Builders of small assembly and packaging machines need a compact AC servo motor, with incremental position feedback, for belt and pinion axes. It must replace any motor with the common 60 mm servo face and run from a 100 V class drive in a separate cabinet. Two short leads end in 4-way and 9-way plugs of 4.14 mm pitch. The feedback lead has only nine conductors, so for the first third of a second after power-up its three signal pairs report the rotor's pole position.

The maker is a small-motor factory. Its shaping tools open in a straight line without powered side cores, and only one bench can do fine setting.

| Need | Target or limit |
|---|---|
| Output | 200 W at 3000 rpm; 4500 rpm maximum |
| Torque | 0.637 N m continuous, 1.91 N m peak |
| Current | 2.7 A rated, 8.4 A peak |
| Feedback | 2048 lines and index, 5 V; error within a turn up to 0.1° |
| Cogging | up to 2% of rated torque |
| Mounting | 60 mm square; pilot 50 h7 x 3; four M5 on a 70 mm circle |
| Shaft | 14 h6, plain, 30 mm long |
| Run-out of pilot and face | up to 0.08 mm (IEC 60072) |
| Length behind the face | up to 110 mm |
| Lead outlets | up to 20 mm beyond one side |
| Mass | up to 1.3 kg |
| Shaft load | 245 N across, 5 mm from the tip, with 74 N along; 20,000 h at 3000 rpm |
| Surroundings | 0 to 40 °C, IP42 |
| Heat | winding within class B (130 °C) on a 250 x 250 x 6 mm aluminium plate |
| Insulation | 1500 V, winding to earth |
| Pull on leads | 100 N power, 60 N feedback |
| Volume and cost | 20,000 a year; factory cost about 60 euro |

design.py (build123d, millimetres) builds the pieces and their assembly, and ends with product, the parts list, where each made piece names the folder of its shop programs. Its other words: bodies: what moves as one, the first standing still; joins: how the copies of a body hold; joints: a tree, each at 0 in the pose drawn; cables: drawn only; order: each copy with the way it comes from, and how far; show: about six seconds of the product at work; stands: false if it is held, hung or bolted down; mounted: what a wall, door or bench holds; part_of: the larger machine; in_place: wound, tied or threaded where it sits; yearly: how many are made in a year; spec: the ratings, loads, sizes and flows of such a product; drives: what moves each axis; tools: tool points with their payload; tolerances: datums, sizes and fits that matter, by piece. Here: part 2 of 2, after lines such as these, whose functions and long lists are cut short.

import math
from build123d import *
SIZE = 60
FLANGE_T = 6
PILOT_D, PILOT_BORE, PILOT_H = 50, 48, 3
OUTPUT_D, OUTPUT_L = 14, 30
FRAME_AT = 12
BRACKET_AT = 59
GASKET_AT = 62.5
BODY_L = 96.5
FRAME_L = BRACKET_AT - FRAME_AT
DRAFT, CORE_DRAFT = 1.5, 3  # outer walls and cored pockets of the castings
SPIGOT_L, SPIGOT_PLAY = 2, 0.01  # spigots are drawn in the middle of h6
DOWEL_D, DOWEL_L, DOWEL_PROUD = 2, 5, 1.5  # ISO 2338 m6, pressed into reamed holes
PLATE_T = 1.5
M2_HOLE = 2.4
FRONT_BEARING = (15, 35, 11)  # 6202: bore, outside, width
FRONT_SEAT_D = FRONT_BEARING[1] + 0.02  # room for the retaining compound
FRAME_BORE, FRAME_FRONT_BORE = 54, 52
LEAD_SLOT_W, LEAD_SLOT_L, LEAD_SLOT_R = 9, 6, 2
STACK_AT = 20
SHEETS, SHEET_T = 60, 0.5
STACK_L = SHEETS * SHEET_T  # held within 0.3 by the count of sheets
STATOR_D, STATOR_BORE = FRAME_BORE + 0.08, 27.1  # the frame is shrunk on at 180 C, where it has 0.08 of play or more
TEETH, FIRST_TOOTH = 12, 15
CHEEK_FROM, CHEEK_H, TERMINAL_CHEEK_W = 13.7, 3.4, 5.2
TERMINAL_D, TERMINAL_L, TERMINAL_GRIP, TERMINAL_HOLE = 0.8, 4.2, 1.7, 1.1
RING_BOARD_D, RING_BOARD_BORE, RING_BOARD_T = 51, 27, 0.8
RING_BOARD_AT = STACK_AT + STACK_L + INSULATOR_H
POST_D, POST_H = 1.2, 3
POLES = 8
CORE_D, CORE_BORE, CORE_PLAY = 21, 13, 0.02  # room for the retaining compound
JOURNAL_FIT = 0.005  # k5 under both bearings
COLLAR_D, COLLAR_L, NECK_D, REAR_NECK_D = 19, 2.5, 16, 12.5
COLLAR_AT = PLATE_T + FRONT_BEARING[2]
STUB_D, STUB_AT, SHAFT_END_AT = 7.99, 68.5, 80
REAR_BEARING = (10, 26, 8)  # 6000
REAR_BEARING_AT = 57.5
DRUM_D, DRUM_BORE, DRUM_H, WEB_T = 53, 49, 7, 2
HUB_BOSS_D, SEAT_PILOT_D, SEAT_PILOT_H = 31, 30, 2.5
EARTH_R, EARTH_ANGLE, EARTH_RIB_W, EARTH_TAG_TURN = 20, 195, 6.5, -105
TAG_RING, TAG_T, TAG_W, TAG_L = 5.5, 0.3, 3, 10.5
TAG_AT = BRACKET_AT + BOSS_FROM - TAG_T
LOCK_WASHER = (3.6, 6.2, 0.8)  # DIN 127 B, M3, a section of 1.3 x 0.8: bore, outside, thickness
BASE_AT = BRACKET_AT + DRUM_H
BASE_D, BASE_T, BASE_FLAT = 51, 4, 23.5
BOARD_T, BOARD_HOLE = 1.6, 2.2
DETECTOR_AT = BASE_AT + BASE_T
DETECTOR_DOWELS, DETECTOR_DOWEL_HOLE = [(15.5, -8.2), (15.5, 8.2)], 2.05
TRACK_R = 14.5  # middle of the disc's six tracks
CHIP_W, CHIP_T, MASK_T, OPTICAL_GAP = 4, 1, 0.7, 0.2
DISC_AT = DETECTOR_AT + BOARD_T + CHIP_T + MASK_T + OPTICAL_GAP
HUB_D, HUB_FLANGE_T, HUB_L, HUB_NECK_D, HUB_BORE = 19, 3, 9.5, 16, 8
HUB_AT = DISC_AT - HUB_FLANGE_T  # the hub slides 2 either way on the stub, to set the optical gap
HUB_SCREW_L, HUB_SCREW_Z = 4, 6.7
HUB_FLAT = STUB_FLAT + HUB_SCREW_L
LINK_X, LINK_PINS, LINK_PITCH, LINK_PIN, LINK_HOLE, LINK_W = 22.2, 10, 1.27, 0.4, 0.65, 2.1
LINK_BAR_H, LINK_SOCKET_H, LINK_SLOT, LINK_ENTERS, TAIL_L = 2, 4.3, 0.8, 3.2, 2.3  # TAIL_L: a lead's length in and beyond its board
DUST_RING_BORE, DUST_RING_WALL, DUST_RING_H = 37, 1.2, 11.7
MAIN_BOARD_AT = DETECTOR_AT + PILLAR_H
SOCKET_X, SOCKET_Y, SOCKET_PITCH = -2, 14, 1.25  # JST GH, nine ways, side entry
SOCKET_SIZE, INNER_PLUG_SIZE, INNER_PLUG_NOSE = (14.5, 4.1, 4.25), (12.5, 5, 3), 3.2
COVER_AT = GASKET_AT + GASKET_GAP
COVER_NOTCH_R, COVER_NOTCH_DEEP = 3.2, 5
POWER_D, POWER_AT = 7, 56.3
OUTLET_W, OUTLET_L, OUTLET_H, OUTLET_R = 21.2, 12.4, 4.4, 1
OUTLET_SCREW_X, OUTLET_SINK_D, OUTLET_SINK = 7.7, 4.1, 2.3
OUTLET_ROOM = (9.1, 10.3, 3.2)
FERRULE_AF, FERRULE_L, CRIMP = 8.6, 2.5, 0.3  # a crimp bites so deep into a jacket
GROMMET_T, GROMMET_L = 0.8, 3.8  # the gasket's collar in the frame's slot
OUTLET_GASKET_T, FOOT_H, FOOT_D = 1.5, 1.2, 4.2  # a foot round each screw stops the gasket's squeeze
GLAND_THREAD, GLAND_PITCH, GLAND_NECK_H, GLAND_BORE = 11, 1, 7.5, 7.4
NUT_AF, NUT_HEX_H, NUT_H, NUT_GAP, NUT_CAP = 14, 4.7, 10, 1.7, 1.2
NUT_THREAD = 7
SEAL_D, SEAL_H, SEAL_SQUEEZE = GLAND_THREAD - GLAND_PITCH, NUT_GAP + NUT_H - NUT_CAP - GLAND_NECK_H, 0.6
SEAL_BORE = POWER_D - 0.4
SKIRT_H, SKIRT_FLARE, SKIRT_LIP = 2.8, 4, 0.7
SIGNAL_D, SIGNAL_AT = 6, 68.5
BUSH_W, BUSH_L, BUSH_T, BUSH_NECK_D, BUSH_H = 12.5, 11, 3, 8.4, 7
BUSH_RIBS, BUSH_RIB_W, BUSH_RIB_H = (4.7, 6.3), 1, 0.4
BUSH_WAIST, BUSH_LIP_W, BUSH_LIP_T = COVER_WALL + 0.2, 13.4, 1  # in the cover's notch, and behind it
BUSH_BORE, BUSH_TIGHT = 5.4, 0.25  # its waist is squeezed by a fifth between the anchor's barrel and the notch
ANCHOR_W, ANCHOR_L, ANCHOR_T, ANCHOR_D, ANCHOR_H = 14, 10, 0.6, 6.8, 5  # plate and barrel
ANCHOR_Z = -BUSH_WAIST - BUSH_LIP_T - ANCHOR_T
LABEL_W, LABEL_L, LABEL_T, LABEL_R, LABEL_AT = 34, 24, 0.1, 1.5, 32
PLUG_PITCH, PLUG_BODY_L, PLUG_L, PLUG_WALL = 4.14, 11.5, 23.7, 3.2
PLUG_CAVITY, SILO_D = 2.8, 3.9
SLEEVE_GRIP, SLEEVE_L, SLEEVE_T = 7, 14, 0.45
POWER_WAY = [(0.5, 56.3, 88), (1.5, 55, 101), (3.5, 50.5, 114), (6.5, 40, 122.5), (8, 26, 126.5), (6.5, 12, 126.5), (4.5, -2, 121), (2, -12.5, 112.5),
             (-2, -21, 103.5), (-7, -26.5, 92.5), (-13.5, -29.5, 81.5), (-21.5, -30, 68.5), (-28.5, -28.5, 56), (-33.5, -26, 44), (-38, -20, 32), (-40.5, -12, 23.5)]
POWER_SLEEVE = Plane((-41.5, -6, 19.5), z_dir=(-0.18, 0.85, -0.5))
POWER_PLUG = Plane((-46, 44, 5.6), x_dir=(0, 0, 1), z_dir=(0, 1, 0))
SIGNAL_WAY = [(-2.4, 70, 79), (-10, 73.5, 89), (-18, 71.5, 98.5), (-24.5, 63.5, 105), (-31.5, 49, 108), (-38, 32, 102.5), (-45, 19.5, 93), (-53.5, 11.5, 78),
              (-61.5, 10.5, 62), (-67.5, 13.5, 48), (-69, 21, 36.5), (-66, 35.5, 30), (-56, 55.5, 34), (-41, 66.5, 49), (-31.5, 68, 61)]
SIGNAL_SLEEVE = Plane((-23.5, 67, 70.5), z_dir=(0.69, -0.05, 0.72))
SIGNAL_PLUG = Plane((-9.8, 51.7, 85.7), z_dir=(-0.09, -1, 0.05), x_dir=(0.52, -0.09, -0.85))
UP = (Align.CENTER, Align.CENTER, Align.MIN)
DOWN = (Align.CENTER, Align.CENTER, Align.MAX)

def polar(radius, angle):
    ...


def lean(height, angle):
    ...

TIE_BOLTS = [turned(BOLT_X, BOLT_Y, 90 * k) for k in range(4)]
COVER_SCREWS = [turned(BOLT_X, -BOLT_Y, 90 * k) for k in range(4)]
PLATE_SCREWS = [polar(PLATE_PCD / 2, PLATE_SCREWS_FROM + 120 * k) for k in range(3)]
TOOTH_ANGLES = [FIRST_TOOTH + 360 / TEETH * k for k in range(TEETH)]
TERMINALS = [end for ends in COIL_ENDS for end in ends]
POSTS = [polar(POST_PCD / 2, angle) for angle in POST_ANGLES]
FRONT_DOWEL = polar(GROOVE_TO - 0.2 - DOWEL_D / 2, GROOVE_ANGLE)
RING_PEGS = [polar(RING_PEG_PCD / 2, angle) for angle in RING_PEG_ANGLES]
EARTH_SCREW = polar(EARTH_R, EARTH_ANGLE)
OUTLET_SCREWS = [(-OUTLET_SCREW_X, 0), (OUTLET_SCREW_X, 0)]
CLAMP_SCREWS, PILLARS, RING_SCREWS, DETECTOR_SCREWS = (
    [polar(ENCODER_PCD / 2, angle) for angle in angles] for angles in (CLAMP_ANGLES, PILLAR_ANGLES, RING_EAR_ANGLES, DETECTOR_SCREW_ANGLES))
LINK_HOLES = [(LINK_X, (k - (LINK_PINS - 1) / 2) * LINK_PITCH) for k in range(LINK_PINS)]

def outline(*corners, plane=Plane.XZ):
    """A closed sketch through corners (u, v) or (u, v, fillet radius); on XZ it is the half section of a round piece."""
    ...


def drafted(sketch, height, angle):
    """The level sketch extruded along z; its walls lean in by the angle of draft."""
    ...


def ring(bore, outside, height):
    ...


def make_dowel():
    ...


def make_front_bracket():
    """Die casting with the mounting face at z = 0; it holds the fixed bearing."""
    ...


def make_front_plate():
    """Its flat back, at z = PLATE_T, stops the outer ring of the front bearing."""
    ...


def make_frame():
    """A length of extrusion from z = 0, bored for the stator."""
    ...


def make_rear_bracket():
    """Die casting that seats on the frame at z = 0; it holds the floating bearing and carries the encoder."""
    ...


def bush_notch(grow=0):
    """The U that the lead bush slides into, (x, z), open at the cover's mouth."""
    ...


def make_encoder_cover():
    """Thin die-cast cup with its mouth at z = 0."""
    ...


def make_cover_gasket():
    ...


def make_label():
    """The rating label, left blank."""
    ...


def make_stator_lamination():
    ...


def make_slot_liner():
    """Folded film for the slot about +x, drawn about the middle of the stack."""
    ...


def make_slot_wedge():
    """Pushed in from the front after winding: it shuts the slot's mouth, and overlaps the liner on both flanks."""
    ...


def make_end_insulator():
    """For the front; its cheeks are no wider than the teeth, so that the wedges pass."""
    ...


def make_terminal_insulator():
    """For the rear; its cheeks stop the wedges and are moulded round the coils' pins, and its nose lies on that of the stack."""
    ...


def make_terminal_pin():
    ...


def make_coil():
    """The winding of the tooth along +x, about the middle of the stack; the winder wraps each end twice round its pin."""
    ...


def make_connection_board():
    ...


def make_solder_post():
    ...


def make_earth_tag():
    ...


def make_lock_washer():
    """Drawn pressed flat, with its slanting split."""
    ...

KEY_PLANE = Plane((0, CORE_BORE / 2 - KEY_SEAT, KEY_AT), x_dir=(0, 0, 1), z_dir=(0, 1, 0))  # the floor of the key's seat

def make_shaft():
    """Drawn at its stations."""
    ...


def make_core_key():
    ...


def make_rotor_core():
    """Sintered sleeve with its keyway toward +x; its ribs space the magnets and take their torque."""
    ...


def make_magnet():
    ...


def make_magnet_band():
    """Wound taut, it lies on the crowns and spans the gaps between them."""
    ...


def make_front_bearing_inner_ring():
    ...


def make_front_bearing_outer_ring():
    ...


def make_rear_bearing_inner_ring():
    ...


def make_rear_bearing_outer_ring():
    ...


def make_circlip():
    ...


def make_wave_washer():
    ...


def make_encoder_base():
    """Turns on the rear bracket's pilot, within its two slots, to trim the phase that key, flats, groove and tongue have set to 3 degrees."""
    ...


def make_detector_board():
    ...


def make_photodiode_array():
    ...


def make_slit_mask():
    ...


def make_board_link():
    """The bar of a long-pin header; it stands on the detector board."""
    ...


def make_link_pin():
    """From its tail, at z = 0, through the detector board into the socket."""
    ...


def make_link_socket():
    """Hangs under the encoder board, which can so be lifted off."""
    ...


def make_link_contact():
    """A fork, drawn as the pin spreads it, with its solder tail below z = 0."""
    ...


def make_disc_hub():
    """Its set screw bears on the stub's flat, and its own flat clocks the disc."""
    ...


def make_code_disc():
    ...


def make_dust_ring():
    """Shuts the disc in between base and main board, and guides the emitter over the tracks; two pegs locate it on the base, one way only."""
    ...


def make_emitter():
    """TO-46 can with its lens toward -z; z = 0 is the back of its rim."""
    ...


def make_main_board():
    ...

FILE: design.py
def inner_plug_nose(play):
    """What enters the socket, along -y; a rib on one side keys it."""
    w, _, h = INNER_PLUG_SIZE
    with BuildPart() as nose:
        with Locations((0, SOCKET_SIZE[1] / 2, SOCKET_SIZE[2] / 2)):
            Box(w + play, INNER_PLUG_NOSE, h + play, align=(Align.CENTER, Align.MAX, Align.CENTER))
            with Locations((w / 2, 0, h / 4)):
                Box(1 + play, INNER_PLUG_NOSE, 1 + play, align=(Align.CENTER, Align.MAX, Align.CENTER))
    return nose.part


def make_lead_socket():
    with BuildPart() as socket:
        Box(*SOCKET_SIZE, align=UP)
        add(inner_plug_nose(0.04), mode=Mode.SUBTRACT)
    return socket.part


def make_lead_socket_plug():
    w, length, h = INNER_PLUG_SIZE
    with BuildPart() as plug:
        add(inner_plug_nose(0))
        with Locations((0, SOCKET_SIZE[1] / 2, SOCKET_SIZE[2] / 2)):
            Box(w + 1, length - INNER_PLUG_NOSE, h + 0.6, align=(Align.CENTER, Align.MIN, Align.CENTER))
    return plug.part


# ---------------------------------------------------------------- outlets and leads; z is up, and y to the rear


def make_outlet_base():
    """Block over the frame's slot, with the threaded neck of the gland."""
    r, top, bore = GLAND_THREAD / 2, OUTLET_H + GLAND_NECK_H, GLAND_BORE / 2
    with BuildPart() as base:
        with BuildSketch(mode=Mode.PRIVATE) as plan:
            RectangleRounded(OUTLET_W, OUTLET_L, OUTLET_R)
        add(drafted(plan.sketch, OUTLET_H, DRAFT))
        with Locations(*OUTLET_SCREWS):
            Cone(FOOT_D / 2 - lean(FOOT_H, CORE_DRAFT), FOOT_D / 2, FOOT_H, align=DOWN)
        revolve(outline((0, OUTLET_H), (r, OUTLET_H), (r, top - 0.7), (r - 0.7, top), (0, top)), Axis.Z)
        with BuildSketch(mode=Mode.PRIVATE) as plan:
            RectangleRounded(*OUTLET_ROOM[:2], 2)
        add(drafted(plan.sketch, OUTLET_ROOM[2], 2), mode=Mode.SUBTRACT)
        Cone(bore + lean(top, 2), bore, top, align=UP, mode=Mode.SUBTRACT)
        with Locations(*[(x, y, OUTLET_H) for x, y in OUTLET_SCREWS]):
            Cone(OUTLET_SINK_D / 2, OUTLET_SINK_D / 2 + lean(OUTLET_SINK, 4), OUTLET_SINK, align=DOWN, mode=Mode.SUBTRACT)
            Cone(M2_HOLE / 2 - 0.1, M2_HOLE / 2 + 0.1, OUTLET_H + FOOT_H, align=DOWN, mode=Mode.SUBTRACT)
    return base.part


def make_outlet_gasket():
    """Flat under the base, with a skirt that flares round its front and sides, and a collar that keeps the cores off the edges of the frame's slot."""
    slot, wide, long = (0, BRACKET_AT - LEAD_SLOT_L / 2 - POWER_AT), LEAD_SLOT_W - 0.1, LEAD_SLOT_L - 0.1
    with BuildPart() as gasket:
        for z, grow in ((0, SKIRT_FLARE), (0.4, SKIRT_FLARE - 0.2), (1.4, SKIRT_FLARE / 2 - 0.1), (SKIRT_H, SKIRT_LIP)):
            with BuildSketch(Plane.XY.offset(z)):
                RectangleRounded(OUTLET_W + 2 * grow, OUTLET_L + 2 * grow, OUTLET_R + grow)
        loft(ruled=True)
        split(bisect_by=Plane.XZ.offset(-OUTLET_L / 2), keep=Keep.TOP)
        with BuildSketch(Plane.XY.offset(OUTLET_GASKET_T)):
            with Locations((0, 2)):
                RectangleRounded(OUTLET_W, OUTLET_L + 4, OUTLET_R)
        extrude(amount=SKIRT_H, mode=Mode.SUBTRACT)
        with BuildSketch():
            with Locations(slot):
                RectangleRounded(wide, long, LEAD_SLOT_R)
        extrude(amount=-GROMMET_L)
        with BuildSketch():
            with Locations(slot):
                RectangleRounded(wide - 2 * GROMMET_T, long - 2 * GROMMET_T, LEAD_SLOT_R - GROMMET_T)
            with Locations(*OUTLET_SCREWS):
                Circle(FOOT_D / 2)
        extrude(amount=GROMMET_L, both=True, mode=Mode.SUBTRACT)
    return gasket.part


def make_power_ferrule():
    """Drawn crimped on the jacket's end; it can neither pass the gland's neck nor turn in the room under it."""
    with BuildPart() as ferrule:
        with BuildSketch() as section:
            RegularPolygon(FERRULE_AF / 2, 6, major_radius=False, rotation=30)
            fillet(section.vertices(), 1)
            Circle(POWER_D / 2 - CRIMP, mode=Mode.SUBTRACT)
        extrude(amount=-FERRULE_L)
    return ferrule.part


def make_gland_nut():
    with BuildPart() as nut:
        with BuildSketch(mode=Mode.PRIVATE) as hexagon:
            RegularPolygon(NUT_AF / 2, 6, major_radius=False)
            fillet(hexagon.vertices(), 2)
        add(drafted(hexagon.sketch, NUT_HEX_H, 0.7))
        revolve(outline((0, NUT_HEX_H), (NUT_AF / 2 - 0.1, NUT_HEX_H), (NUT_AF / 2 - 0.2, NUT_H, 1.8), (0, NUT_H)), Axis.Z)
        Cylinder(GLAND_THREAD / 2, NUT_THREAD, align=UP, mode=Mode.SUBTRACT)
        Cylinder(SEAL_D / 2, NUT_H - NUT_CAP, align=UP, mode=Mode.SUBTRACT)
        Hole(GLAND_BORE / 2)
    return nut.part


def make_gland_seal():
    """Drawn at its free height; the nut squeezes it on to the lead."""
    return ring(SEAL_BORE, SEAL_D, SEAL_H + SEAL_SQUEEZE)


def make_lead_bush():
    """Drawn free. It is bonded on the anchor and the jacket, and stands against the cover's gasket while the notch slides over its waist; z = 0 is the motor's top face."""
    front, wall = COVER_AT - SIGNAL_AT, BUSH_WAIST
    with BuildPart() as bush:
        extrude(outline(*bush_notch(BUSH_TIGHT), plane=Plane((0, front, 0))), wall, dir=(0, 0, -1))
        with BuildSketch(Plane.XY.offset(-wall - BUSH_LIP_T)) as lip:
            with Locations((0, front)):
                Rectangle(BUSH_LIP_W, BUSH_L + 1, align=(Align.CENTER, Align.MIN))
            fillet(lip.vertices().group_by(Axis.Y)[-1], 4)
        extrude(amount=BUSH_LIP_T)
        with BuildSketch() as block:
            with Locations((0, front)):
                Rectangle(BUSH_W, BUSH_L, align=(Align.CENTER, Align.MIN))
            fillet(block.vertices().group_by(Axis.Y)[-1], 1.5)
        extrude(amount=BUSH_T)
        Cylinder(BUSH_NECK_D / 2, BUSH_H, align=UP)
        for z in BUSH_RIBS:
            root, tip = BUSH_NECK_D / 2, BUSH_NECK_D / 2 + BUSH_RIB_H
            revolve(outline((root, z - BUSH_RIB_W / 2), (tip, z - BUSH_RIB_W / 4), (tip, z + BUSH_RIB_W / 4), (root, z + BUSH_RIB_W / 2)), Axis.Z)
        Hole(BUSH_BORE / 2)
        with Locations((0, 0, ANCHOR_Z)):
            Cylinder(ANCHOR_D / 2, ANCHOR_H, align=UP, mode=Mode.SUBTRACT)
    return bush.part


def make_lead_anchor():
    """Drawn crimped on the jacket, which runs right through; its plate, wider than the notch, lies behind the cover's wall."""
    bore, bite = SIGNAL_D / 2, SIGNAL_D / 2 - CRIMP
    with BuildPart() as anchor:
        with BuildSketch():
            RectangleRounded(ANCHOR_W, ANCHOR_L, 1)
        extrude(amount=ANCHOR_T)
        Cylinder(ANCHOR_D / 2, ANCHOR_H, align=UP)
        revolve(outline((0, 0), (bore, 0), (bore, 0.4 * ANCHOR_H), (bite, 0.5 * ANCHOR_H), (bite, 0.8 * ANCHOR_H), (bore, 0.9 * ANCHOR_H), (bore, ANCHOR_H), (0, ANCHOR_H)),
                Axis.Z, mode=Mode.SUBTRACT)
    return anchor.part


def cavities(ways):
    """Places of a square plug's contacts, in the order of their numbers."""
    return [((k % ways - (ways - 1) / 2) * PLUG_PITCH, (k // ways - (ways - 1) / 2) * PLUG_PITCH) for k in range(ways * ways)]


def plug(ways):
    """The wires enter at z = 0; a silo for each contact, two of them square as a key, and a latch on +x."""
    side = (ways - 1) * PLUG_PITCH + 2 * PLUG_WALL - 0.4
    with BuildPart() as housing:
        with BuildSketch():
            RectangleRounded(side, side, 0.6)
        extrude(amount=PLUG_BODY_L)
        with BuildSketch():
            RectangleRounded(side + 0.8, side + 0.8, 0.6)
        extrude(amount=1.2)
        with BuildSketch(Plane.XY.offset(PLUG_BODY_L)):
            with Locations(*cavities(ways)):
                Circle(SILO_D / 2)
                Rectangle(PLUG_PITCH, 0.8)
                Rectangle(0.8, PLUG_PITCH)
            with Locations(cavities(ways)[0], cavities(ways)[ways - 1]):
                RectangleRounded(SILO_D, SILO_D, 0.6)
        extrude(amount=PLUG_L - PLUG_BODY_L)
        x = side / 2
        extrude(outline((x - 0.5, 9), (x + 2, 9), (x + 2.4, 2.5), (x + 3.8, 2.5), (x + 3.8, 5), (x + 3.2, 11), (x + 3.2, 18), (x + 2, 20), (x + 0.8, 17.5), (x + 2, 17.5),
                        (x + 2, 11.3), (x - 0.5, 11.3)), 3.2, both=True)
        with Locations(*cavities(ways)):
            Hole(PLUG_CAVITY / 2)
    return housing.part


def make_encoder_plug():
    return plug(3)


def make_power_plug():
    return plug(2)


def make_contact():
    """Crimp barrel, locking shoulder and pin, in the plug's own coordinates."""
    r = PLUG_CAVITY / 2
    with BuildPart() as contact:
        revolve(outline((0, 2), (1, 2), (1, 9), (r, 9), (r, 11), (0.65, 12), (0.65, 18.5), (0.25, 19.3), (0, 19.3)), Axis.Z)
    return contact.part


def sleeve(jacket, bundle):
    """Shrunk on the jacket's end and down on to the cores."""
    inside = [(jacket / 2, 0), (jacket / 2, SLEEVE_GRIP), (bundle / 2, SLEEVE_GRIP + 4), (bundle / 2, SLEEVE_L)]
    with BuildPart() as part:
        revolve(outline(*inside, *[(r + SLEEVE_T, z) for r, z in inside[::-1]]), Axis.Z)
    return part.part


def make_power_sleeve():
    return sleeve(POWER_D, 4.4)


def make_encoder_sleeve():
    return sleeve(SIGNAL_D, 4.4)


# ---------------------------------------------------------------- screws: the head bears on z = 0, the shank points to -z


def screw_blank(d, length, head):
    c = 0.12 * d
    return outline((0, -length), (d / 2 - c, -length), (d / 2, c - length), (d / 2, 0), *head)


def cap_screw(d, length):
    """ISO 4762."""
    head, key = {2: (3.8, 1.5), 2.5: (4.5, 2), 3: (5.5, 2.5)}[d]
    with BuildPart() as screw:
        revolve(screw_blank(d, length, [(head / 2, 0), (head / 2, d, 0.1 * d), (0, d)]), Axis.Z)
        with BuildSketch(Plane.XY.offset(d)):
            RegularPolygon(key / 2, 6, major_radius=False)
        extrude(amount=-0.55 * d, mode=Mode.SUBTRACT)
    return screw.part


def set_screw(d, length):
    """ISO 4026, flat point, with its top face on z = 0."""
    with BuildPart() as screw:
        revolve(screw_blank(d, length, [(0, 0)]), Axis.Z)
        with BuildSketch():
            RegularPolygon(d / 4, 6, major_radius=False)
        extrude(amount=-length / 2, mode=Mode.SUBTRACT)
    return screw.part


def pan_screw(d, length):
    """ISO 7045, cross recess."""
    head, high = {2: (4, 1.6), 3: (5.6, 2.4)}[d]
    with BuildPart() as screw:
        revolve(screw_blank(d, length, [(head / 2, 0), (head / 2, high, 0.55 * high), (0, high)]), Axis.Z)
        wing = outline((-0.28 * head, high), (-0.06 * head, 0.35 * high), (0.06 * head, 0.35 * high), (0.28 * head, high))
        for turn in (0, 90):
            extrude(wing.rotate(Axis.Z, turn), 0.07 * head, both=True, mode=Mode.SUBTRACT)
    return screw.part


# ---------------------------------------------------------------- places

MOTOR = Plane((0, 0, SIZE / 2), x_dir=(-1, 0, 0), z_dir=(0, 1, 0))
OUTLET_Z = SIZE + FOOT_H


def at(station, place=(0, 0), turn=0):
    return MOTOR.location * Pos(*place, station) * Rot(0, 0, turn)


def facing_front(station, place=(0, 0), turn=0):
    return at(station, place, turn) * Rot(180, 0, 0)


def point(plane, x, y, z):
    return [round(v, 2) for v in plane.from_local_coords((x, y, z))]


def way(plane, x, y, z):
    return [round(v, 3) for v in plane.x_dir * x + plane.y_dir * y + plane.z_dir * z]


def named(piece, count):
    return [f"{piece}-{k + 1}" for k in range(count)]


if __name__ == "__main__":
    lamination, liner, wedge, coil, magnet = make_stator_lamination(), make_slot_liner(), make_slot_wedge(), make_coil(), make_magnet()
    terminal, post, link_pin, link_contact, contact, dowel = make_terminal_pin(), make_solder_post(), make_link_pin(), make_link_contact(), make_contact(), make_dowel()
    m2_pan, tie_bolt, cover_screw, clamp_screw, outlet_screw = pan_screw(2, 5), cap_screw(3, 55), pan_screw(3, 30), cap_screw(2.5, 8), cap_screw(2, 6)
    assembly = Compound(children=[
        at(FRAME_AT) * make_frame(),  # Frame-1
        at(0) * make_front_bracket(),  # Front bracket-1
        at(FRAME_AT + DOWEL_PROUD - DOWEL_L, FRONT_DOWEL) * dowel,  # Bracket dowel-1
        at(0) * make_front_plate(),  # Front plate-1
        *[facing_front(0, place, 20) * m2_pan for place in PLATE_SCREWS],  # Plate screw
        at(BRACKET_AT) * make_rear_bracket(),  # Rear bracket-1
        *[at(GASKET_AT, place) * tie_bolt for place in TIE_BOLTS],  # Tie bolt
        *[at(STACK_AT + k * SHEET_T) * lamination for k in range(SHEETS)],  # Stator lamination
        *[at(STACK_AT + STACK_L / 2, turn=angle - FIRST_TOOTH) * liner for angle in TOOTH_ANGLES],  # Slot liner
        *[at(STACK_AT + STACK_L / 2, turn=angle - FIRST_TOOTH) * wedge for angle in TOOTH_ANGLES],  # Slot wedge
        facing_front(STACK_AT, turn=FIRST_TOOTH) * make_end_insulator(),  # End insulator-1
        at(STACK_AT + STACK_L, turn=FIRST_TOOTH) * make_terminal_insulator(),  # Terminal insulator-1
        *[at(STACK_AT + STACK_L + CHEEK_H - TERMINAL_GRIP, place) * terminal for place in TERMINALS],  # Terminal pin
        *[at(STACK_AT + STACK_L / 2, turn=angle) * coil for angle in TOOTH_ANGLES],  # Stator coil
        at(RING_BOARD_AT) * make_connection_board(),  # Connection board-1
        *[at(RING_BOARD_AT + RING_BOARD_T, place) * post for place in POSTS],  # Solder post
        at(TAG_AT, EARTH_SCREW, EARTH_ANGLE + EARTH_TAG_TURN) * make_earth_tag(),  # Earth tag-1
        facing_front(TAG_AT, EARTH_SCREW) * make_lock_washer(),  # Lock washer-1
        facing_front(TAG_AT - LOCK_WASHER[2], EARTH_SCREW) * pan_screw(3, 5),  # Earth screw-1
        at(0) * make_shaft(),  # Shaft-1
        at(0) * KEY_PLANE.location * make_core_key(),  # Core key-1
        at(STACK_AT, turn=90) * make_rotor_core(),  # Rotor core-1
        *[at(STACK_AT, turn=360 / POLES * k) * magnet for k in range(POLES)],  # Rotor magnet
        at(STACK_AT) * make_magnet_band(),  # Magnet band-1
        at(PLATE_T) * make_front_bearing_inner_ring(),  # Front bearing inner ring-1
        at(PLATE_T) * make_front_bearing_outer_ring(),  # Front bearing outer ring-1
        at(PLATE_T - 1) * make_circlip(),  # Circlip-1
        at(REAR_BEARING_AT) * make_rear_bearing_inner_ring(),  # Rear bearing inner ring-1
        at(REAR_BEARING_AT) * make_rear_bearing_outer_ring(),  # Rear bearing outer ring-1
        at(REAR_BEARING_AT + REAR_BEARING[2]) * make_wave_washer(),  # Wave washer-1
        at(BASE_AT) * make_encoder_base(),  # Encoder base-1
        *[at(DETECTOR_AT, place) * clamp_screw for place in CLAMP_SCREWS],  # Base screw
        *[at(DETECTOR_AT + DOWEL_PROUD - DOWEL_L, place) * dowel for place in DETECTOR_DOWELS],  # Detector dowel
        at(DETECTOR_AT) * make_detector_board(),  # Detector board-1
        at(DETECTOR_AT + BOARD_T, (TRACK_R, 0)) * make_photodiode_array(),  # Photodiode array-1
        at(DETECTOR_AT + BOARD_T + CHIP_T, (TRACK_R, 0)) * make_slit_mask(),  # Slit mask-1
        at(DETECTOR_AT + BOARD_T, (LINK_X, 0)) * make_board_link(),  # Board link-1
        *[at(DETECTOR_AT + BOARD_T - TAIL_L, place) * link_pin for place in LINK_HOLES],  # Link pin
        *[at(DETECTOR_AT + BOARD_T, place) * m2_pan for place in DETECTOR_SCREWS],  # Detector screw
        at(HUB_AT) * make_disc_hub(),  # Disc hub-1
        at(DISC_AT) * make_code_disc(),  # Encoder disc-1
        at(HUB_AT + HUB_SCREW_Z, (0, HUB_FLAT)) * Rot(-90, 0, 0) * set_screw(3, HUB_SCREW_L),  # Hub screw-1
        at(DETECTOR_AT) * make_dust_ring(),  # Dust ring-1
        at(DETECTOR_AT + DUST_RING_H, (TRACK_R, 0)) * make_emitter(),  # Emitter-1
        *[at(DETECTOR_AT + BOARD_T, place) * m2_pan for place in RING_SCREWS],  # Ring screw
        at(MAIN_BOARD_AT) * make_main_board(),  # Encoder board-1
        facing_front(MAIN_BOARD_AT, (LINK_X, 0)) * make_link_socket(),  # Link socket-1
        *[facing_front(MAIN_BOARD_AT, place) * link_contact for place in LINK_HOLES],  # Link contact
        *[at(MAIN_BOARD_AT + BOARD_T, place) * m2_pan for place in PILLARS],  # Board screw
        at(MAIN_BOARD_AT + BOARD_T, (SOCKET_X, SOCKET_Y)) * make_lead_socket(),  # Lead socket-1
        at(MAIN_BOARD_AT + BOARD_T, (SOCKET_X, SOCKET_Y)) * make_lead_socket_plug(),  # Board plug-1
        at(GASKET_AT) * make_cover_gasket(),  # Cover gasket-1
        at(COVER_AT) * make_encoder_cover(),  # Encoder cover-1
        *[at(BODY_L - COVER_NOTCH_DEEP, place) * cover_screw for place in COVER_SCREWS],  # Cover screw
        Location((0, SIGNAL_AT, SIZE)) * make_lead_bush(),  # Lead bush-1
        Location((0, SIGNAL_AT, SIZE + ANCHOR_Z)) * make_lead_anchor(),  # Lead anchor-1
        Location((0, POWER_AT, SIZE)) * make_outlet_gasket(),  # Outlet gasket-1
        Location((0, POWER_AT, OUTLET_Z + OUTLET_ROOM[2])) * make_power_ferrule(),  # Power ferrule-1
        Location((0, POWER_AT, OUTLET_Z)) * make_outlet_base(),  # Outlet base-1
        *[Location((x, POWER_AT, OUTLET_Z + OUTLET_H - OUTLET_SINK)) * outlet_screw for x, _ in OUTLET_SCREWS],  # Outlet screw
        Location((0, POWER_AT, OUTLET_Z + OUTLET_H + GLAND_NECK_H - SEAL_SQUEEZE / 2)) * make_gland_seal(),  # Gland seal-1
        Location((0, POWER_AT, OUTLET_Z + OUTLET_H + NUT_GAP)) * make_gland_nut(),  # Gland nut-1
        Location((0, LABEL_AT, SIZE)) * make_label(),  # Label-1
        POWER_SLEEVE.location * make_power_sleeve(),  # Power sleeve-1
        POWER_PLUG.location * make_power_plug(),  # Power plug-1
        *[POWER_PLUG.location * Pos(*place) * contact for place in cavities(2)],  # Power contact
        SIGNAL_SLEEVE.location * make_encoder_sleeve(),  # Encoder sleeve-1
        SIGNAL_PLUG.location * make_encoder_plug(),  # Encoder plug-1
        *[SIGNAL_PLUG.location * Pos(*place) * contact for place in cavities(3)],  # Encoder contact
    ])


# Electrics. The drive and its contactor, which stops the motor, stand in a cabinet of their own; the leads end at their plugs.
#   Motor: three phases from the drive's 100 V class inverter, 2.7 A rated and 8.4 A peak, through the 2 x 2 plug (9 A a contact)
#     and cores of 0.5 mm2, U red, V white, W blue, to the posts of the connection board; it links four coils to a phase, and the phases to a star.
#     A phase has 1.03 ohm. At the rating the winding loses 29 W, iron and bearings 9 W: on a plate 250 x 250 x 6 in air of 40 C,
#     frame and encoder stay under 85 C and the winding under 115 C (class B).
#   Earth: the green core, to its own screw in the rear bracket.
#   Encoder: 5 V, 0.12 A from the drive, through the 3 x 3 plug and its lead to the socket on the encoder board; A, B and index go back as RS-422 pairs.
#   Emitter: 25 mA from the encoder board. Detector board: 5 V, 5 mA and eight signals through the board link. There is no brake and no fan.
PHASE_COLOURS = ["red", "white", "blue", "green"]  # U, V, W, earth
SIGNAL_COLOURS = ["blue", "black", "yellow", "brown", "green", "white", "grey", "red", "orange"]  # A, /A, B, /B, Z, /Z, 0 V, +5 V, shield
POWER_CORE, SIGNAL_CORE = 1.6, 0.9
# Both jackets run right through their crimps, and end this far above the axis.
POWER_END, SIGNAL_END = SIZE / 2 + OUTLET_GASKET_T, SIZE / 2 + ANCHOR_Z
POST_AT = RING_BOARD_AT + RING_BOARD_T + POST_H / 2 + 0.2


def cable(d, colour, *through):
    return {"d": d, "finish": f"{colour} plastic", "through": [["frame", *stop] for stop in through]}


def motor_stop(x, y, station, *heading):
    return (point(MOTOR, x, y, station), way(MOTOR, *heading)) if heading else (point(MOTOR, x, y, station),)


def plug_cores(sleeve_end, plug_end, ways, d, colours, behind, bow):
    """From the jacket's end, through the sleeve, to the contacts; behind the plug they bow away from its latch."""
    shrink = (d + 0.1) / PLUG_PITCH
    side = Plane(sleeve_end.origin, z_dir=sleeve_end.z_dir, x_dir=plug_end.y_dir.cross(sleeve_end.z_dir))
    return [cable(d, colour, *[(point(side, x * shrink, y * shrink, z), way(side, 0, 0, 1)) for z in (SLEEVE_GRIP, SLEEVE_L)],
                  (point(plug_end, x - bow, y + bow / 3, -behind),), *[(point(plug_end, x, y, z), way(plug_end, 0, 0, 1)) for z in (0, 2)])
            for (x, y), colour in zip(cavities(ways), colours)]


def power_cores():
    """From the jacket's end down through the gasket's collar: the phases to their posts, the earth core round to its tag."""
    starts = [(0.9, -0.9), (0.9, 0.9), (-0.9, -0.9), (-0.9, 0.9)]
    lanes = [2.55, 0.85, -2.55, -0.85]
    eye = [a + b for a, b in zip(EARTH_SCREW, polar(TAG_L, EARTH_ANGLE + EARTH_TAG_TURN))]
    ends = [[motor_stop(POSTS[0][0] - 0.6, POSTS[0][1] + 0.3, POST_AT, 0.9, -0.4, 0)],
            [motor_stop(POSTS[1][0] + 0.3, POSTS[1][1] + 0.6, POST_AT, -0.1, -1, 0)],
            [motor_stop(POSTS[2][0] + 0.6, POSTS[2][1] + 0.3, POST_AT, -0.9, -0.4, 0)],
            [motor_stop(-4, 20.5, 59.6), motor_stop(-11, 16.8, 61), motor_stop(-16.8, 11, 60.8), motor_stop(*eye, TAG_AT - POWER_CORE / 2, -0.25, -1, 0)]]
    return [cable(POWER_CORE, colour, motor_stop(x, POWER_END, POWER_AT + z, 0, -1, 0), motor_stop(lane, SIZE / 2 - GROMMET_L, POST_AT - 0.3, lane / 8, -1, 0), *end)
            for (x, z), lane, end, colour in zip(starts, lanes, ends, PHASE_COLOURS)]


def signal_cores():
    """From the jacket's end in the anchor, in a slack bow over the dust ring, to the plug on the encoder board."""
    level, mouth = MAIN_BOARD_AT + BOARD_T + SOCKET_SIZE[2] / 2, SOCKET_Y + SOCKET_SIZE[1] / 2 + INNER_PLUG_SIZE[1] - INNER_PLUG_NOSE
    cores = []
    for k, colour in enumerate(SIGNAL_COLOURS):
        x = SOCKET_X + (4 - k) * SOCKET_PITCH
        across, along = (1 - k // 3) * 1.2, (k % 3 - 1) * 1.2
        cores.append(cable(SIGNAL_CORE, colour, motor_stop(across, SIGNAL_END, SIGNAL_AT + along, 0, -1, 0), motor_stop(across + 0.2 * x, 22.4 + along, 73.5, x / 20, 0, 1),
                           motor_stop(x, 25.8, level - 4, 0, 0, 1), motor_stop(x, 20.2, level, 0, -1, 0), motor_stop(x, mouth, level, 0, -1, 0)))
    return cores


def jacket(d, start, stops, sleeve_end):
    return cable(d, "#2b2b2d", *start, *[(list(stop),) for stop in stops], *[(point(sleeve_end, 0, 0, z), way(sleeve_end, 0, 0, 1)) for z in (0, SLEEVE_GRIP)])


def made(folder, material, finish, **more):
    return {"folder": folder, "material": material, "finish": finish, **more}


def bought(name, material, finish, grams, **more):
    return {"bought": name, "material": material, "finish": finish, "grams": grams, **more}


def locked(screw, **more):
    return {"bought": f"{screw}, with thread lock", **more}


def put(copies, direction, travel):
    return {"put": copies if isinstance(copies, list) else [copies], "from": direction, "travel": travel}


FRONT, REAR, ABOVE = [0, -1, 0], [0, 1, 0], [0, 0, 1]
LAMINATIONS, LINERS, COILS, MAGNETS = named("Stator lamination", SHEETS), named("Slot liner", TEETH), named("Stator coil", TEETH), named("Rotor magnet", POLES)
WEDGES, TERMINAL_PINS, INSULATORS = named("Slot wedge", TEETH), named("Terminal pin", 2 * TEETH), ["End insulator-1", "Terminal insulator-1"]
HEADER = "long-pin header 1x10, 1.27 mm pitch, 2 mm bar, pins 11.6 long"
HEADER_SOCKET = "socket strip with fork contacts 1x10, 1.27 mm pitch, 4.3 high, 50 V 1 A"
SOCKET = "JST GH socket and plug, 9 ways, side entry, 50 V 1 A, to 105 C"
POWER_PLUG_NAME = "Mini Universal MATE-N-LOK plug, 4 ways, with crimp pins, 600 V 9 A"
SIGNAL_PLUG_NAME = "Mini Universal MATE-N-LOK plug, 9 ways, with crimp pins, 600 V 9 A"
JOURNALS = [[(bearing[0] + JOURNAL_FIT) / 2, 0, station + bearing[2] / 2] for bearing, station in ((FRONT_BEARING, PLATE_T), (REAR_BEARING, REAR_BEARING_AT))]
GLAND_THREADS = {"d": GLAND_THREAD, "pitch": GLAND_PITCH}

product = {
    "name": "AC servo motor, 200 W, with incremental encoder",
    "yearly": 20000,
    "pieces": {
        "Frame": made("frame", "aluminium 6063-T6", "black paint"),
        "Front bracket": made("front_bracket", "aluminium A380", "bright aluminium"),
        "Front plate": made("front_plate", "aluminium A380", "black paint"),
        "Rear bracket": made("rear_bracket", "aluminium A380", "black paint"),
        "Encoder cover": made("encoder_cover", "aluminium A380", "black paint"),
        "Cover gasket": made("cover_gasket", "rubber NBR", "black rubber"),
        "Label": made("label", "PET", "#c9cacc plastic"),
        "Stator lamination": made("stator_lamination", "electrical steel M400-50A", "steel"),
        "Slot liner": bought("slot insulation, PET film 0.25 x 32.6, class B, cut and creased off the roll", "PET", "white plastic", 0.33),
        "Slot wedge": bought("slot wedge, bevelled glass-epoxy strip 1 x 3.9, class B, cut to 32.6", "glass-epoxy laminate", "#b9c48a plastic", 0.22),
        "End insulator": made("end_insulator", "PBT-GF30 V0", "#e6dfc6 plastic"),
        "Terminal insulator": made("terminal_insulator", "PBT-GF30 V0", "#e6dfc6 plastic"),

        "Terminal pin": bought("bobbin terminal pin 0.8 x 4.2, tinned", "phosphor bronze, tinned", "tinned", 0.018),
        # Only the wire is bought: a needle winder lays it round each tooth
        "Stator coil": bought("enamelled copper wire 0.56 mm, class F, 45 turns wound in place and varnished", "copper", "copper", 8.3),
        "Connection board": made("connection_board", "FR4", "green"),
        "Solder post": bought("turret solder terminal 1.2 x 3", "brass, tinned", "tinned", 0.06),
        "Earth tag": bought("solder tag M3, straight", "brass, tinned", "tinned", 0.105),
        "Lock washer": bought("spring lock washer M3, DIN 127 B, 3.1 x 6.2 x 0.8", "zinc steel", "zinc steel", 0.114),
        "Shaft": made("shaft", "steel C45", "bright steel"),
        "Core key": bought("parallel key DIN6885 A 3 x 3 x 10, steel C45", "steel C45", "bright steel", 0.66),
        "Rotor core": made("rotor_core", "sintered steel", "steel"),
        "Rotor magnet": bought("neodymium arc magnet N42SH, crown R7.5 on R10.5, 2.5 x 30, magnetised in parallel", "neodymium, nickel plated", "nickel", 3.9),
        "Magnet band": bought("glass-fibre banding tape with epoxy, 0.2 x 30, wound in place", "glass fibre tape", "#c9b26a plastic", 0.9),
        "Front bearing inner ring": {"bought": "BEARING 6202"},
        "Front bearing outer ring": {"bought": "BEARING 6202"},
        "Rear bearing inner ring": {"bought": "BEARING 6000"},
        "Rear bearing outer ring": {"bought": "BEARING 6000"},
        "Circlip": bought("shaft circlip DIN 471 15 x 1, groove 14.3 x 1.1", "spring steel", "blackened spring steel", 0.718),
        "Wave washer": bought("wave spring washer for bearing 6000, 25.6 x 21.4 x 0.3, 40 N", "spring steel", "bright steel", 0.37, flexible=True),
        "Encoder base": made("encoder_base", "aluminium A380", "aluminium"),
        "Detector board": made("detector_board", "FR4", "green"),
        "Photodiode array": bought("photodiode array with amplifiers, 8 channels, optical DFN 4 x 4, 5 V, to 115 C", "epoxy", "black plastic", 0.04),
        "Slit mask": bought("reticle for 2048 lines, chromium on glass, 4 x 4 x 0.7", "glass", "clear", 0.03),
        "Board link": bought(HEADER, "nylon", "black plastic", 0.07),
        "Link pin": bought(HEADER, "brass, gold flash", "gold", 0.016),
        "Link socket": bought(HEADER_SOCKET, "pbt, glass-filled", "black plastic", 0.105),
        "Link contact": bought(HEADER_SOCKET, "phosphor bronze, gold flash", "gold", 0.008),
        "Disc hub": made("disc_hub", "aluminium 6061-T6", "aluminium"),
        "Encoder disc": bought("code disc, chromium on glass, 35 x 16.1 x 1, bore with a flat, 2048 lines with index and 8-pole tracks", "glass", "chrome", 1.9),
        "Dust ring": made("dust_ring", "PBT-GF30 V0", "black plastic"),
        "Emitter": bought("infrared LED 870 nm, TO-46 with collimating lens, 1.4 V 25 mA, to 125 C", "steel and glass", "gold", 0.3),
        "Encoder board": made("encoder_board", "FR4", "green"),
        "Lead socket": bought(SOCKET, "nylon", "#e9e2cc plastic", 0.3),
        "Board plug": bought(SOCKET, "nylon", "white plastic", 0.25),
        "Lead bush": made("lead_bush", "rubber NBR", "black rubber"),
        "Lead anchor": bought("cable crimp flange for a 6 mm lead, barrel 6.8 x 5, plate 14 x 10", "brass, tinned", "tinned", 0.96),
        "Power ferrule": bought("cable crimp ferrule for a 7 mm lead, 2.5 long, crimped to a hexagon of 8.6", "brass, tinned", "tinned", 0.67),
        "Outlet gasket": made("outlet_gasket", "rubber NBR", "#6b655a rubber"),
        "Outlet base": made("outlet_base", "zinc", "black paint", threads=[{"male": True, **GLAND_THREADS, "from": [0, 0, OUTLET_H + NUT_GAP], "to": [0, 0, OUTLET_H + GLAND_NECK_H]}]),
        "Gland nut": made("gland_nut", "PA6", "black plastic", threads=[{"male": False, **GLAND_THREADS, "from": [0, 0, 0], "to": [0, 0, NUT_THREAD]}]),
        "Gland seal": made("gland_seal", "rubber NBR", "black rubber"),
        "Power sleeve": bought("heat-shrink sleeve 9.5 x 14", "polyolefin", "#3a3a3d plastic", 0.15),
        "Encoder sleeve": bought("heat-shrink sleeve 8 x 14", "polyolefin", "#3a3a3d plastic", 0.15),
        "Power plug": bought(POWER_PLUG_NAME, "nylon", "#f1efd2 plastic", 1.5),
        "Power contact": bought(POWER_PLUG_NAME, "brass, tinned", "tinned", 0.15),
        "Encoder plug": bought(SIGNAL_PLUG_NAME, "nylon", "#f1efd2 plastic", 2.8),
        "Encoder contact": bought(SIGNAL_PLUG_NAME, "brass, tinned", "tinned", 0.15),
        "Tie bolt": locked("ISO4762 M3x55", finish="blackened steel"),
        "Cover screw": locked("ISO7045 M3x30", finish="blackened steel"),
        "Plate screw": locked("ISO7045 M2x5", finish="blackened steel"),
        "Outlet screw": locked("ISO4762 M2x6", finish="blackened steel"),
        "Earth screw": {"bought": "ISO7045 M3x5"},
        "Base screw": locked("ISO4762 M2.5x8"),
        "Bracket dowel": {"bought": "ISO2338 2x5"},
        "Detector dowel": {"bought": "ISO2338 2x5"},
        "Hub screw": locked("ISO4026 M3x4"),
        "Detector screw": locked("ISO7045 M2x5"),
        "Ring screw": locked("ISO7045 M2x5"),
        "Board screw": locked("ISO7045 M2x5"),
    },
    "bodies": {
        "frame": ["Frame-1"],
        "rotor": ["Shaft-1", "Core key-1", "Rotor core-1", *MAGNETS, "Magnet band-1", "Front bearing inner ring-1", "Rear bearing inner ring-1", "Circlip-1",
                  "Disc hub-1", "Encoder disc-1", "Hub screw-1"],
    },
    "joins": [
        *[[a, b, "glue"] for a, b in zip(LAMINATIONS, LAMINATIONS[1:])],  # bonding varnish
        *[[sheet, "Frame-1", "press"] for sheet in LAMINATIONS],
        *[[liner, part, "glue"] for parts in (COILS, WEDGES) for liner, part in zip(LINERS, parts)],  # impregnating varnish
        *[[coil, end, "tie"] for coil in COILS for end in INSULATORS],  # wound over both
        *[["Terminal insulator-1", pin, "overmould"] for pin in TERMINAL_PINS],
        *[[COILS[k // 2], pin, "solder"] for k, pin in enumerate(TERMINAL_PINS)],
        *[[part, "Connection board-1", "solder"] for part in TERMINAL_PINS + named("Solder post", 3)],
        ["Bracket dowel-1", "Front bracket-1", "press"],
        *[[dowel, "Encoder base-1", "press"] for dowel in named("Detector dowel", 2)],
        ["Rotor core-1", "Shaft-1", "glue"],  # over the key, up to the shoulder
        *[[magnet, "Rotor core-1", "glue"] for magnet in MAGNETS],
        *[["Magnet band-1", magnet, "glue"] for magnet in MAGNETS],
        ["Front bearing inner ring-1", "Shaft-1", "press"],  # between collar and circlip
        ["Rear bearing inner ring-1", "Shaft-1", "press"],  # the wave washer keeps it on its shoulder
        ["Front bearing outer ring-1", "Front bracket-1", "glue"],  # it sets while the wave washer holds the ring against the plate
        ["Circlip-1", "Shaft-1", "snap"],
        ["Encoder disc-1", "Disc hub-1", "glue"],
        ["Photodiode array-1", "Detector board-1", "solder"],
        ["Slit mask-1", "Photodiode array-1", "glue"],
        *[[pin, "Detector board-1", "solder"] for pin in named("Link pin", LINK_PINS)],
        *[[contact, "Encoder board-1", "solder"] for contact in named("Link contact", LINK_PINS)],
        ["Emitter-1", "Encoder board-1", "solder"],
        ["Lead socket-1", "Encoder board-1", "solder"],
        ["Lead bush-1", "Lead anchor-1", "glue"],
        ["Label-1", "Frame-1", "glue"],
    ],
    "joints": [{"name": "shaft", "type": "hinge", "on": "frame", "moves": "rotor", "at": point(MOTOR, 0, 0, PLATE_T + FRONT_BEARING[2] / 2), "axis": FRONT}],
    "drives": [{"joint": "shaft", "by": ["Stator coil-1", "Rotor core-1"], "rated": 0.637, "peak": 1.91, "speed": 27000, "brake": False}],
    "tools": [{"on": "Shaft-1", "at": point(MOTOR, 0, 0, 5 - OUTPUT_L), "payload_kg": 25}],
    "cables": [
        jacket(POWER_D, [motor_stop(0, height, POWER_AT, 0, 1, 0) for height in (POWER_END, 48)], POWER_WAY, POWER_SLEEVE),
        *power_cores(),
        *plug_cores(POWER_SLEEVE, POWER_PLUG, 2, POWER_CORE, PHASE_COLOURS, 8, 0),
        jacket(SIGNAL_D, [motor_stop(0, height, SIGNAL_AT, 0, 1, 0) for height in (SIGNAL_END, 37.5)], SIGNAL_WAY, SIGNAL_SLEEVE),
        *signal_cores(),
        *plug_cores(SIGNAL_SLEEVE, SIGNAL_PLUG, 3, SIGNAL_CORE, SIGNAL_COLOURS, 9, 3.5),
    ],
    # Each lead is made up first, with sleeve and plug, and with bush and anchor, or with nut, seal, base, ferrule, gasket and earth tag.
    "order": [
        # The sheets stack up in the die's choke, in line by their noses, and are baked into one stack there; they are listed singly
        {"group": "stator", "steps": [
            {"put": LAMINATIONS[:1]},
            *[put(sheet, REAR, 5) for sheet in LAMINATIONS[1:]],
            put(LINERS, REAR, 35),
            put("End insulator-1", FRONT, 5),
            {"group": "terminals", "steps": [{"put": ["Terminal insulator-1"]}, put(TERMINAL_PINS, REAR, 5)]},
            put("@terminals", REAR, 5),
            *[{"put": [coil], "in_place": "wound"} for coil in COILS],
            put(WEDGES, FRONT, 38),
            {"group": "connections", "steps": [{"put": ["Connection board-1"]}, put(named("Solder post", 3), REAR, 5)]},
            put("@connections", REAR, 10)]},
        {"group": "rotor", "steps": [
            {"put": ["Shaft-1"]},
            put("Core key-1", ABOVE, 5),
            put("Rotor core-1", REAR, 62),
            *[put(magnet, way(MOTOR, *polar(1, 360 / POLES * k), 0), 10) for k, magnet in enumerate(MAGNETS)],
            {"put": ["Magnet band-1"], "in_place": "wound"},
            put(["Front bearing inner ring-1", "Front bearing outer ring-1"], FRONT, 45),
            put("Circlip-1", FRONT, 35),
            put(["Rear bearing inner ring-1", "Rear bearing outer ring-1"], REAR, 25)]},
        {"group": "rear end", "steps": [{"put": ["Rear bracket-1"]}, put("Earth tag-1", FRONT, 10), put("Lock washer-1", FRONT, 10), put("Earth screw-1", FRONT, 12),
                                        put("Wave washer-1", FRONT, 12)]},
        {"put": ["Frame-1"]},
        put("@stator", REAR, 50),  # into the hot frame, with its nose in the groove
        # The phases are soldered to their posts while the frame is open. The rear bracket is then held above the frame for the earth screw,
        # and slides down 4 behind its seat: with no shaft in the way yet, the earth core reaches throughout, and is seen through the bore.
        {"put": ["@rear end"], "path": [[0, 4, 0], [0, 0, 65]]},
        {"group": "front end", "steps": [{"put": ["Front bracket-1"]}, put("Bracket dowel-1", REAR, 6)]},
        put("@front end", FRONT, 10),
        put(named("Tie bolt", 4), REAR, 60),
        # The rotor enters the bolted housing between two centres, the rear one through the bracket's hole, so that the magnets can't pull it on to the teeth.
        put("@rotor", FRONT, 88),
        put("Front plate-1", FRONT, 35),
        put(named("Plate screw", 3), FRONT, 12),
        put("Outlet gasket-1", ABOVE, 8),
        put("Power ferrule-1", ABOVE, 5),
        put("Outlet base-1", ABOVE, 8),
        put(named("Outlet screw", 2), ABOVE, 20),
        put("Gland seal-1", ABOVE, 5),
        put("Gland nut-1", ABOVE, 12),
        {"group": "base", "steps": [{"put": ["Encoder base-1"]}, put(named("Detector dowel", 2), REAR, 6)]},
        put("@base", REAR, 15),
        put(named("Base screw", 2), REAR, 22),  # tightened once the finished encoder is phased, through the board's notches
        {"group": "link", "steps": [{"put": ["Board link-1"]}, put(named("Link pin", LINK_PINS), REAR, 8)]},
        {"group": "detector", "steps": [{"put": ["Detector board-1"]}, put("Photodiode array-1", REAR, 5), put("@link", REAR, 8)]},
        put("@detector", REAR, 20),
        put(named("Detector screw", 2), REAR, 20),
        put("Slit mask-1", REAR, 12),  # set to the shaft's axis under a camera, within 0.005 and 0.05 degrees, then bonded; the diodes are 0.3 wider than its windows
        put("Disc hub-1", REAR, 16),  # down to a gauge that holds its seat 0.2 above the mask
        put("Hub screw-1", ABOVE, 30),
        put("Encoder disc-1", REAR, 12),  # centred on the turning shaft under the same camera, then bonded
        put("Dust ring-1", REAR, 18),
        put(named("Ring screw", 2), REAR, 20),
        {"group": "board", "steps": [{"put": ["Encoder board-1"]}, put("Lead socket-1", REAR, 5), put(["Link socket-1", *named("Link contact", LINK_PINS)], FRONT, 5),
                                     put("Emitter-1", FRONT, 5)]},
        put("@board", REAR, 10),
        put(named("Board screw", 3), REAR, 10),
        put("Board plug-1", ABOVE, 5),
        put("Cover gasket-1", REAR, 30),
        {"group": "bush", "steps": [{"put": ["Lead anchor-1"]}, put("Lead bush-1", ABOVE, 6)]},
        put("@bush", ABOVE, 5),
        put("Encoder cover-1", REAR, 30),
        put(named("Cover screw", 4), REAR, 36),
        put("Label-1", ABOVE, 5),
        put("Power sleeve-1", way(POWER_SLEEVE, 0, 0, 1), 15),
        put("Encoder sleeve-1", way(SIGNAL_SLEEVE, 0, 0, -1), 5),
        {"group": "power plug", "steps": [{"put": ["Power plug-1"]}, put(named("Power contact", 4), way(POWER_PLUG, 0, 0, -1), 22)]},
        put("@power plug", REAR, 10),
        {"group": "encoder plug", "steps": [{"put": ["Encoder plug-1"]}, put(named("Encoder contact", 9), way(SIGNAL_PLUG, 0, 0, -1), 22)]},
        put("@encoder plug", FRONT, 10),
    ],
    # Summed as squares, these give a run-out of 0.05 at the pilot and 0.06 at the rim of the mounting face, where IEC 60072 allows 0.08.
    "tolerances": {
        "Front bracket": {"general": "ISO 2768-mK", "datums": [[0, 28, 0], [PILOT_D / 2, 0, -PILOT_H / 2]],
                          "features": [{"at": [PILOT_D / 2, 0, -PILOT_H / 2], "size": "h7"}, {"at": [FRONT_SEAT_D / 2, 0, FLANGE_T], "size": "JS7", "position": 0.025, "ra": 0.8},
                                       {"at": [(FRAME_FRONT_BORE - SPIGOT_PLAY) / 2, 0, FRAME_AT + 1], "size": "js6", "position": 0.025}, {"at": [28, 0, FRAME_AT], "place": 0.02}]},
        "Frame": {"general": "ISO 2768-mK", "datums": [[28, 0, 0], [FRAME_FRONT_BORE / 2, 0, 4]],
                  "features": [{"at": [FRAME_FRONT_BORE / 2, 0, 4], "size": "H6"}, {"at": [FRAME_BORE / 2, 0, FRAME_L / 2], "size": "H6", "position": 0.015},
                               {"at": [28, 0, FRAME_L], "place": 0.02}]},
        "Rear bracket": {"general": "ISO 2768-mK", "datums": [[28, 0, 0], [(FRAME_BORE - SPIGOT_PLAY) / 2, 0, -1]],
                         "features": [{"at": [(FRAME_BORE - SPIGOT_PLAY) / 2, 0, -1], "size": [-0.02, 0.01]}, {"at": [REAR_BEARING[1] / 2, 0, 3], "size": "H6", "position": 0.02, "ra": 0.8},
                                      {"at": [(SEAT_PILOT_D - SPIGOT_PLAY) / 2, 0, DRUM_H + 1], "size": [-0.015, 0.01], "position": 0.03}]},
        "Stator lamination": {"general": "ISO 2768-fK", "features": [{"at": [STATOR_D / 2, 0, SHEET_T / 2], "size": [-0.04, 0.04]},
                                                                     {"at": [*polar(STATOR_BORE / 2, FIRST_TOOTH), SHEET_T / 2], "size": "JS10", "position": 0.08}]},
        "Shaft": {"general": "ISO 2768-mK", "datums": [[COLLAR_D / 2 - 1, 0, COLLAR_AT], *JOURNALS],
                  "features": [{"at": [OUTPUT_D / 2, 0, -OUTPUT_L / 2], "size": "h6", "position": 0.01, "ra": 0.8},
                               *[{"at": journal, "size": "js5", "ra": 0.4} for journal in JOURNALS],  # about the middle of k5
                               {"at": [(CORE_BORE - CORE_PLAY) / 2, 0, STACK_AT + STACK_L / 2], "size": "js6"},
                               {"at": [STUB_D / 2, 0, DISC_AT], "size": "h6", "position": 0.01}]},
        "Rotor core": {"general": "ISO 2768-mK", "features": [{"at": [0, CORE_BORE / 2, STACK_L / 2], "size": "H7"}]},
        "Disc hub": {"general": "ISO 2768-fK", "features": [{"at": [HUB_BORE / 2, 0, HUB_L / 2], "size": "H7"}, {"at": [HUB_NECK_D / 2, 0, HUB_SCREW_Z], "size": "h8", "position": 0.02}]},
        "Encoder base": {"general": "ISO 2768-mK", "datums": [[-20, 0, 0], [SEAT_PILOT_D / 2, 0, BASE_T / 2]],
                         "features": [{"at": [SEAT_PILOT_D / 2, 0, BASE_T / 2], "size": "H6"},
                                      *[{"at": [x, y, BASE_T / 2], "size": "H7", "position": 0.03} for x, y in DETECTOR_DOWELS + RING_PEGS]]},
    },
    "show": [
        {"move": {"shaft": 90}, "seconds": 0.7},
        {"move": {"shaft": 180}, "seconds": 0.7},
        {"move": {"shaft": 1440}, "seconds": 2.6, "steady": True},
        {"move": {"shaft": 0}, "seconds": 2},
    ],
    "stands": False,
    "mounted": ["Front bracket-1"],
    "part_of": "machine axis",
    "spec": {
        "grams": 1100,  # with the leads and the varnish, which aren't pieces
        "volts": 100, "watts": 200, "ip": 42, "ambient": 40, "rpm": 3000, "celsius": [0, 40],
        "mates": [["Front bracket-1", "PCD 70"]],
        "loads": [{"on": "Shaft-1", "newtons": 245, "way": [0, 0, -1], "at": point(MOTOR, 0, 0, 5 - OUTPUT_L)},
                  {"on": "Shaft-1", "newtons": 74, "way": REAR, "at": point(MOTOR, 0, 0, -OUTPUT_L)},
                  {"on": "Power ferrule-1", "newtons": 100, "way": ABOVE, "at": point(MOTOR, 0, POWER_END, POWER_AT)},  # a pull on each lead
                  {"on": "Lead anchor-1", "newtons": 60, "way": ABOVE, "at": point(MOTOR, 0, SIGNAL_END, SIGNAL_AT)}],
    },
}
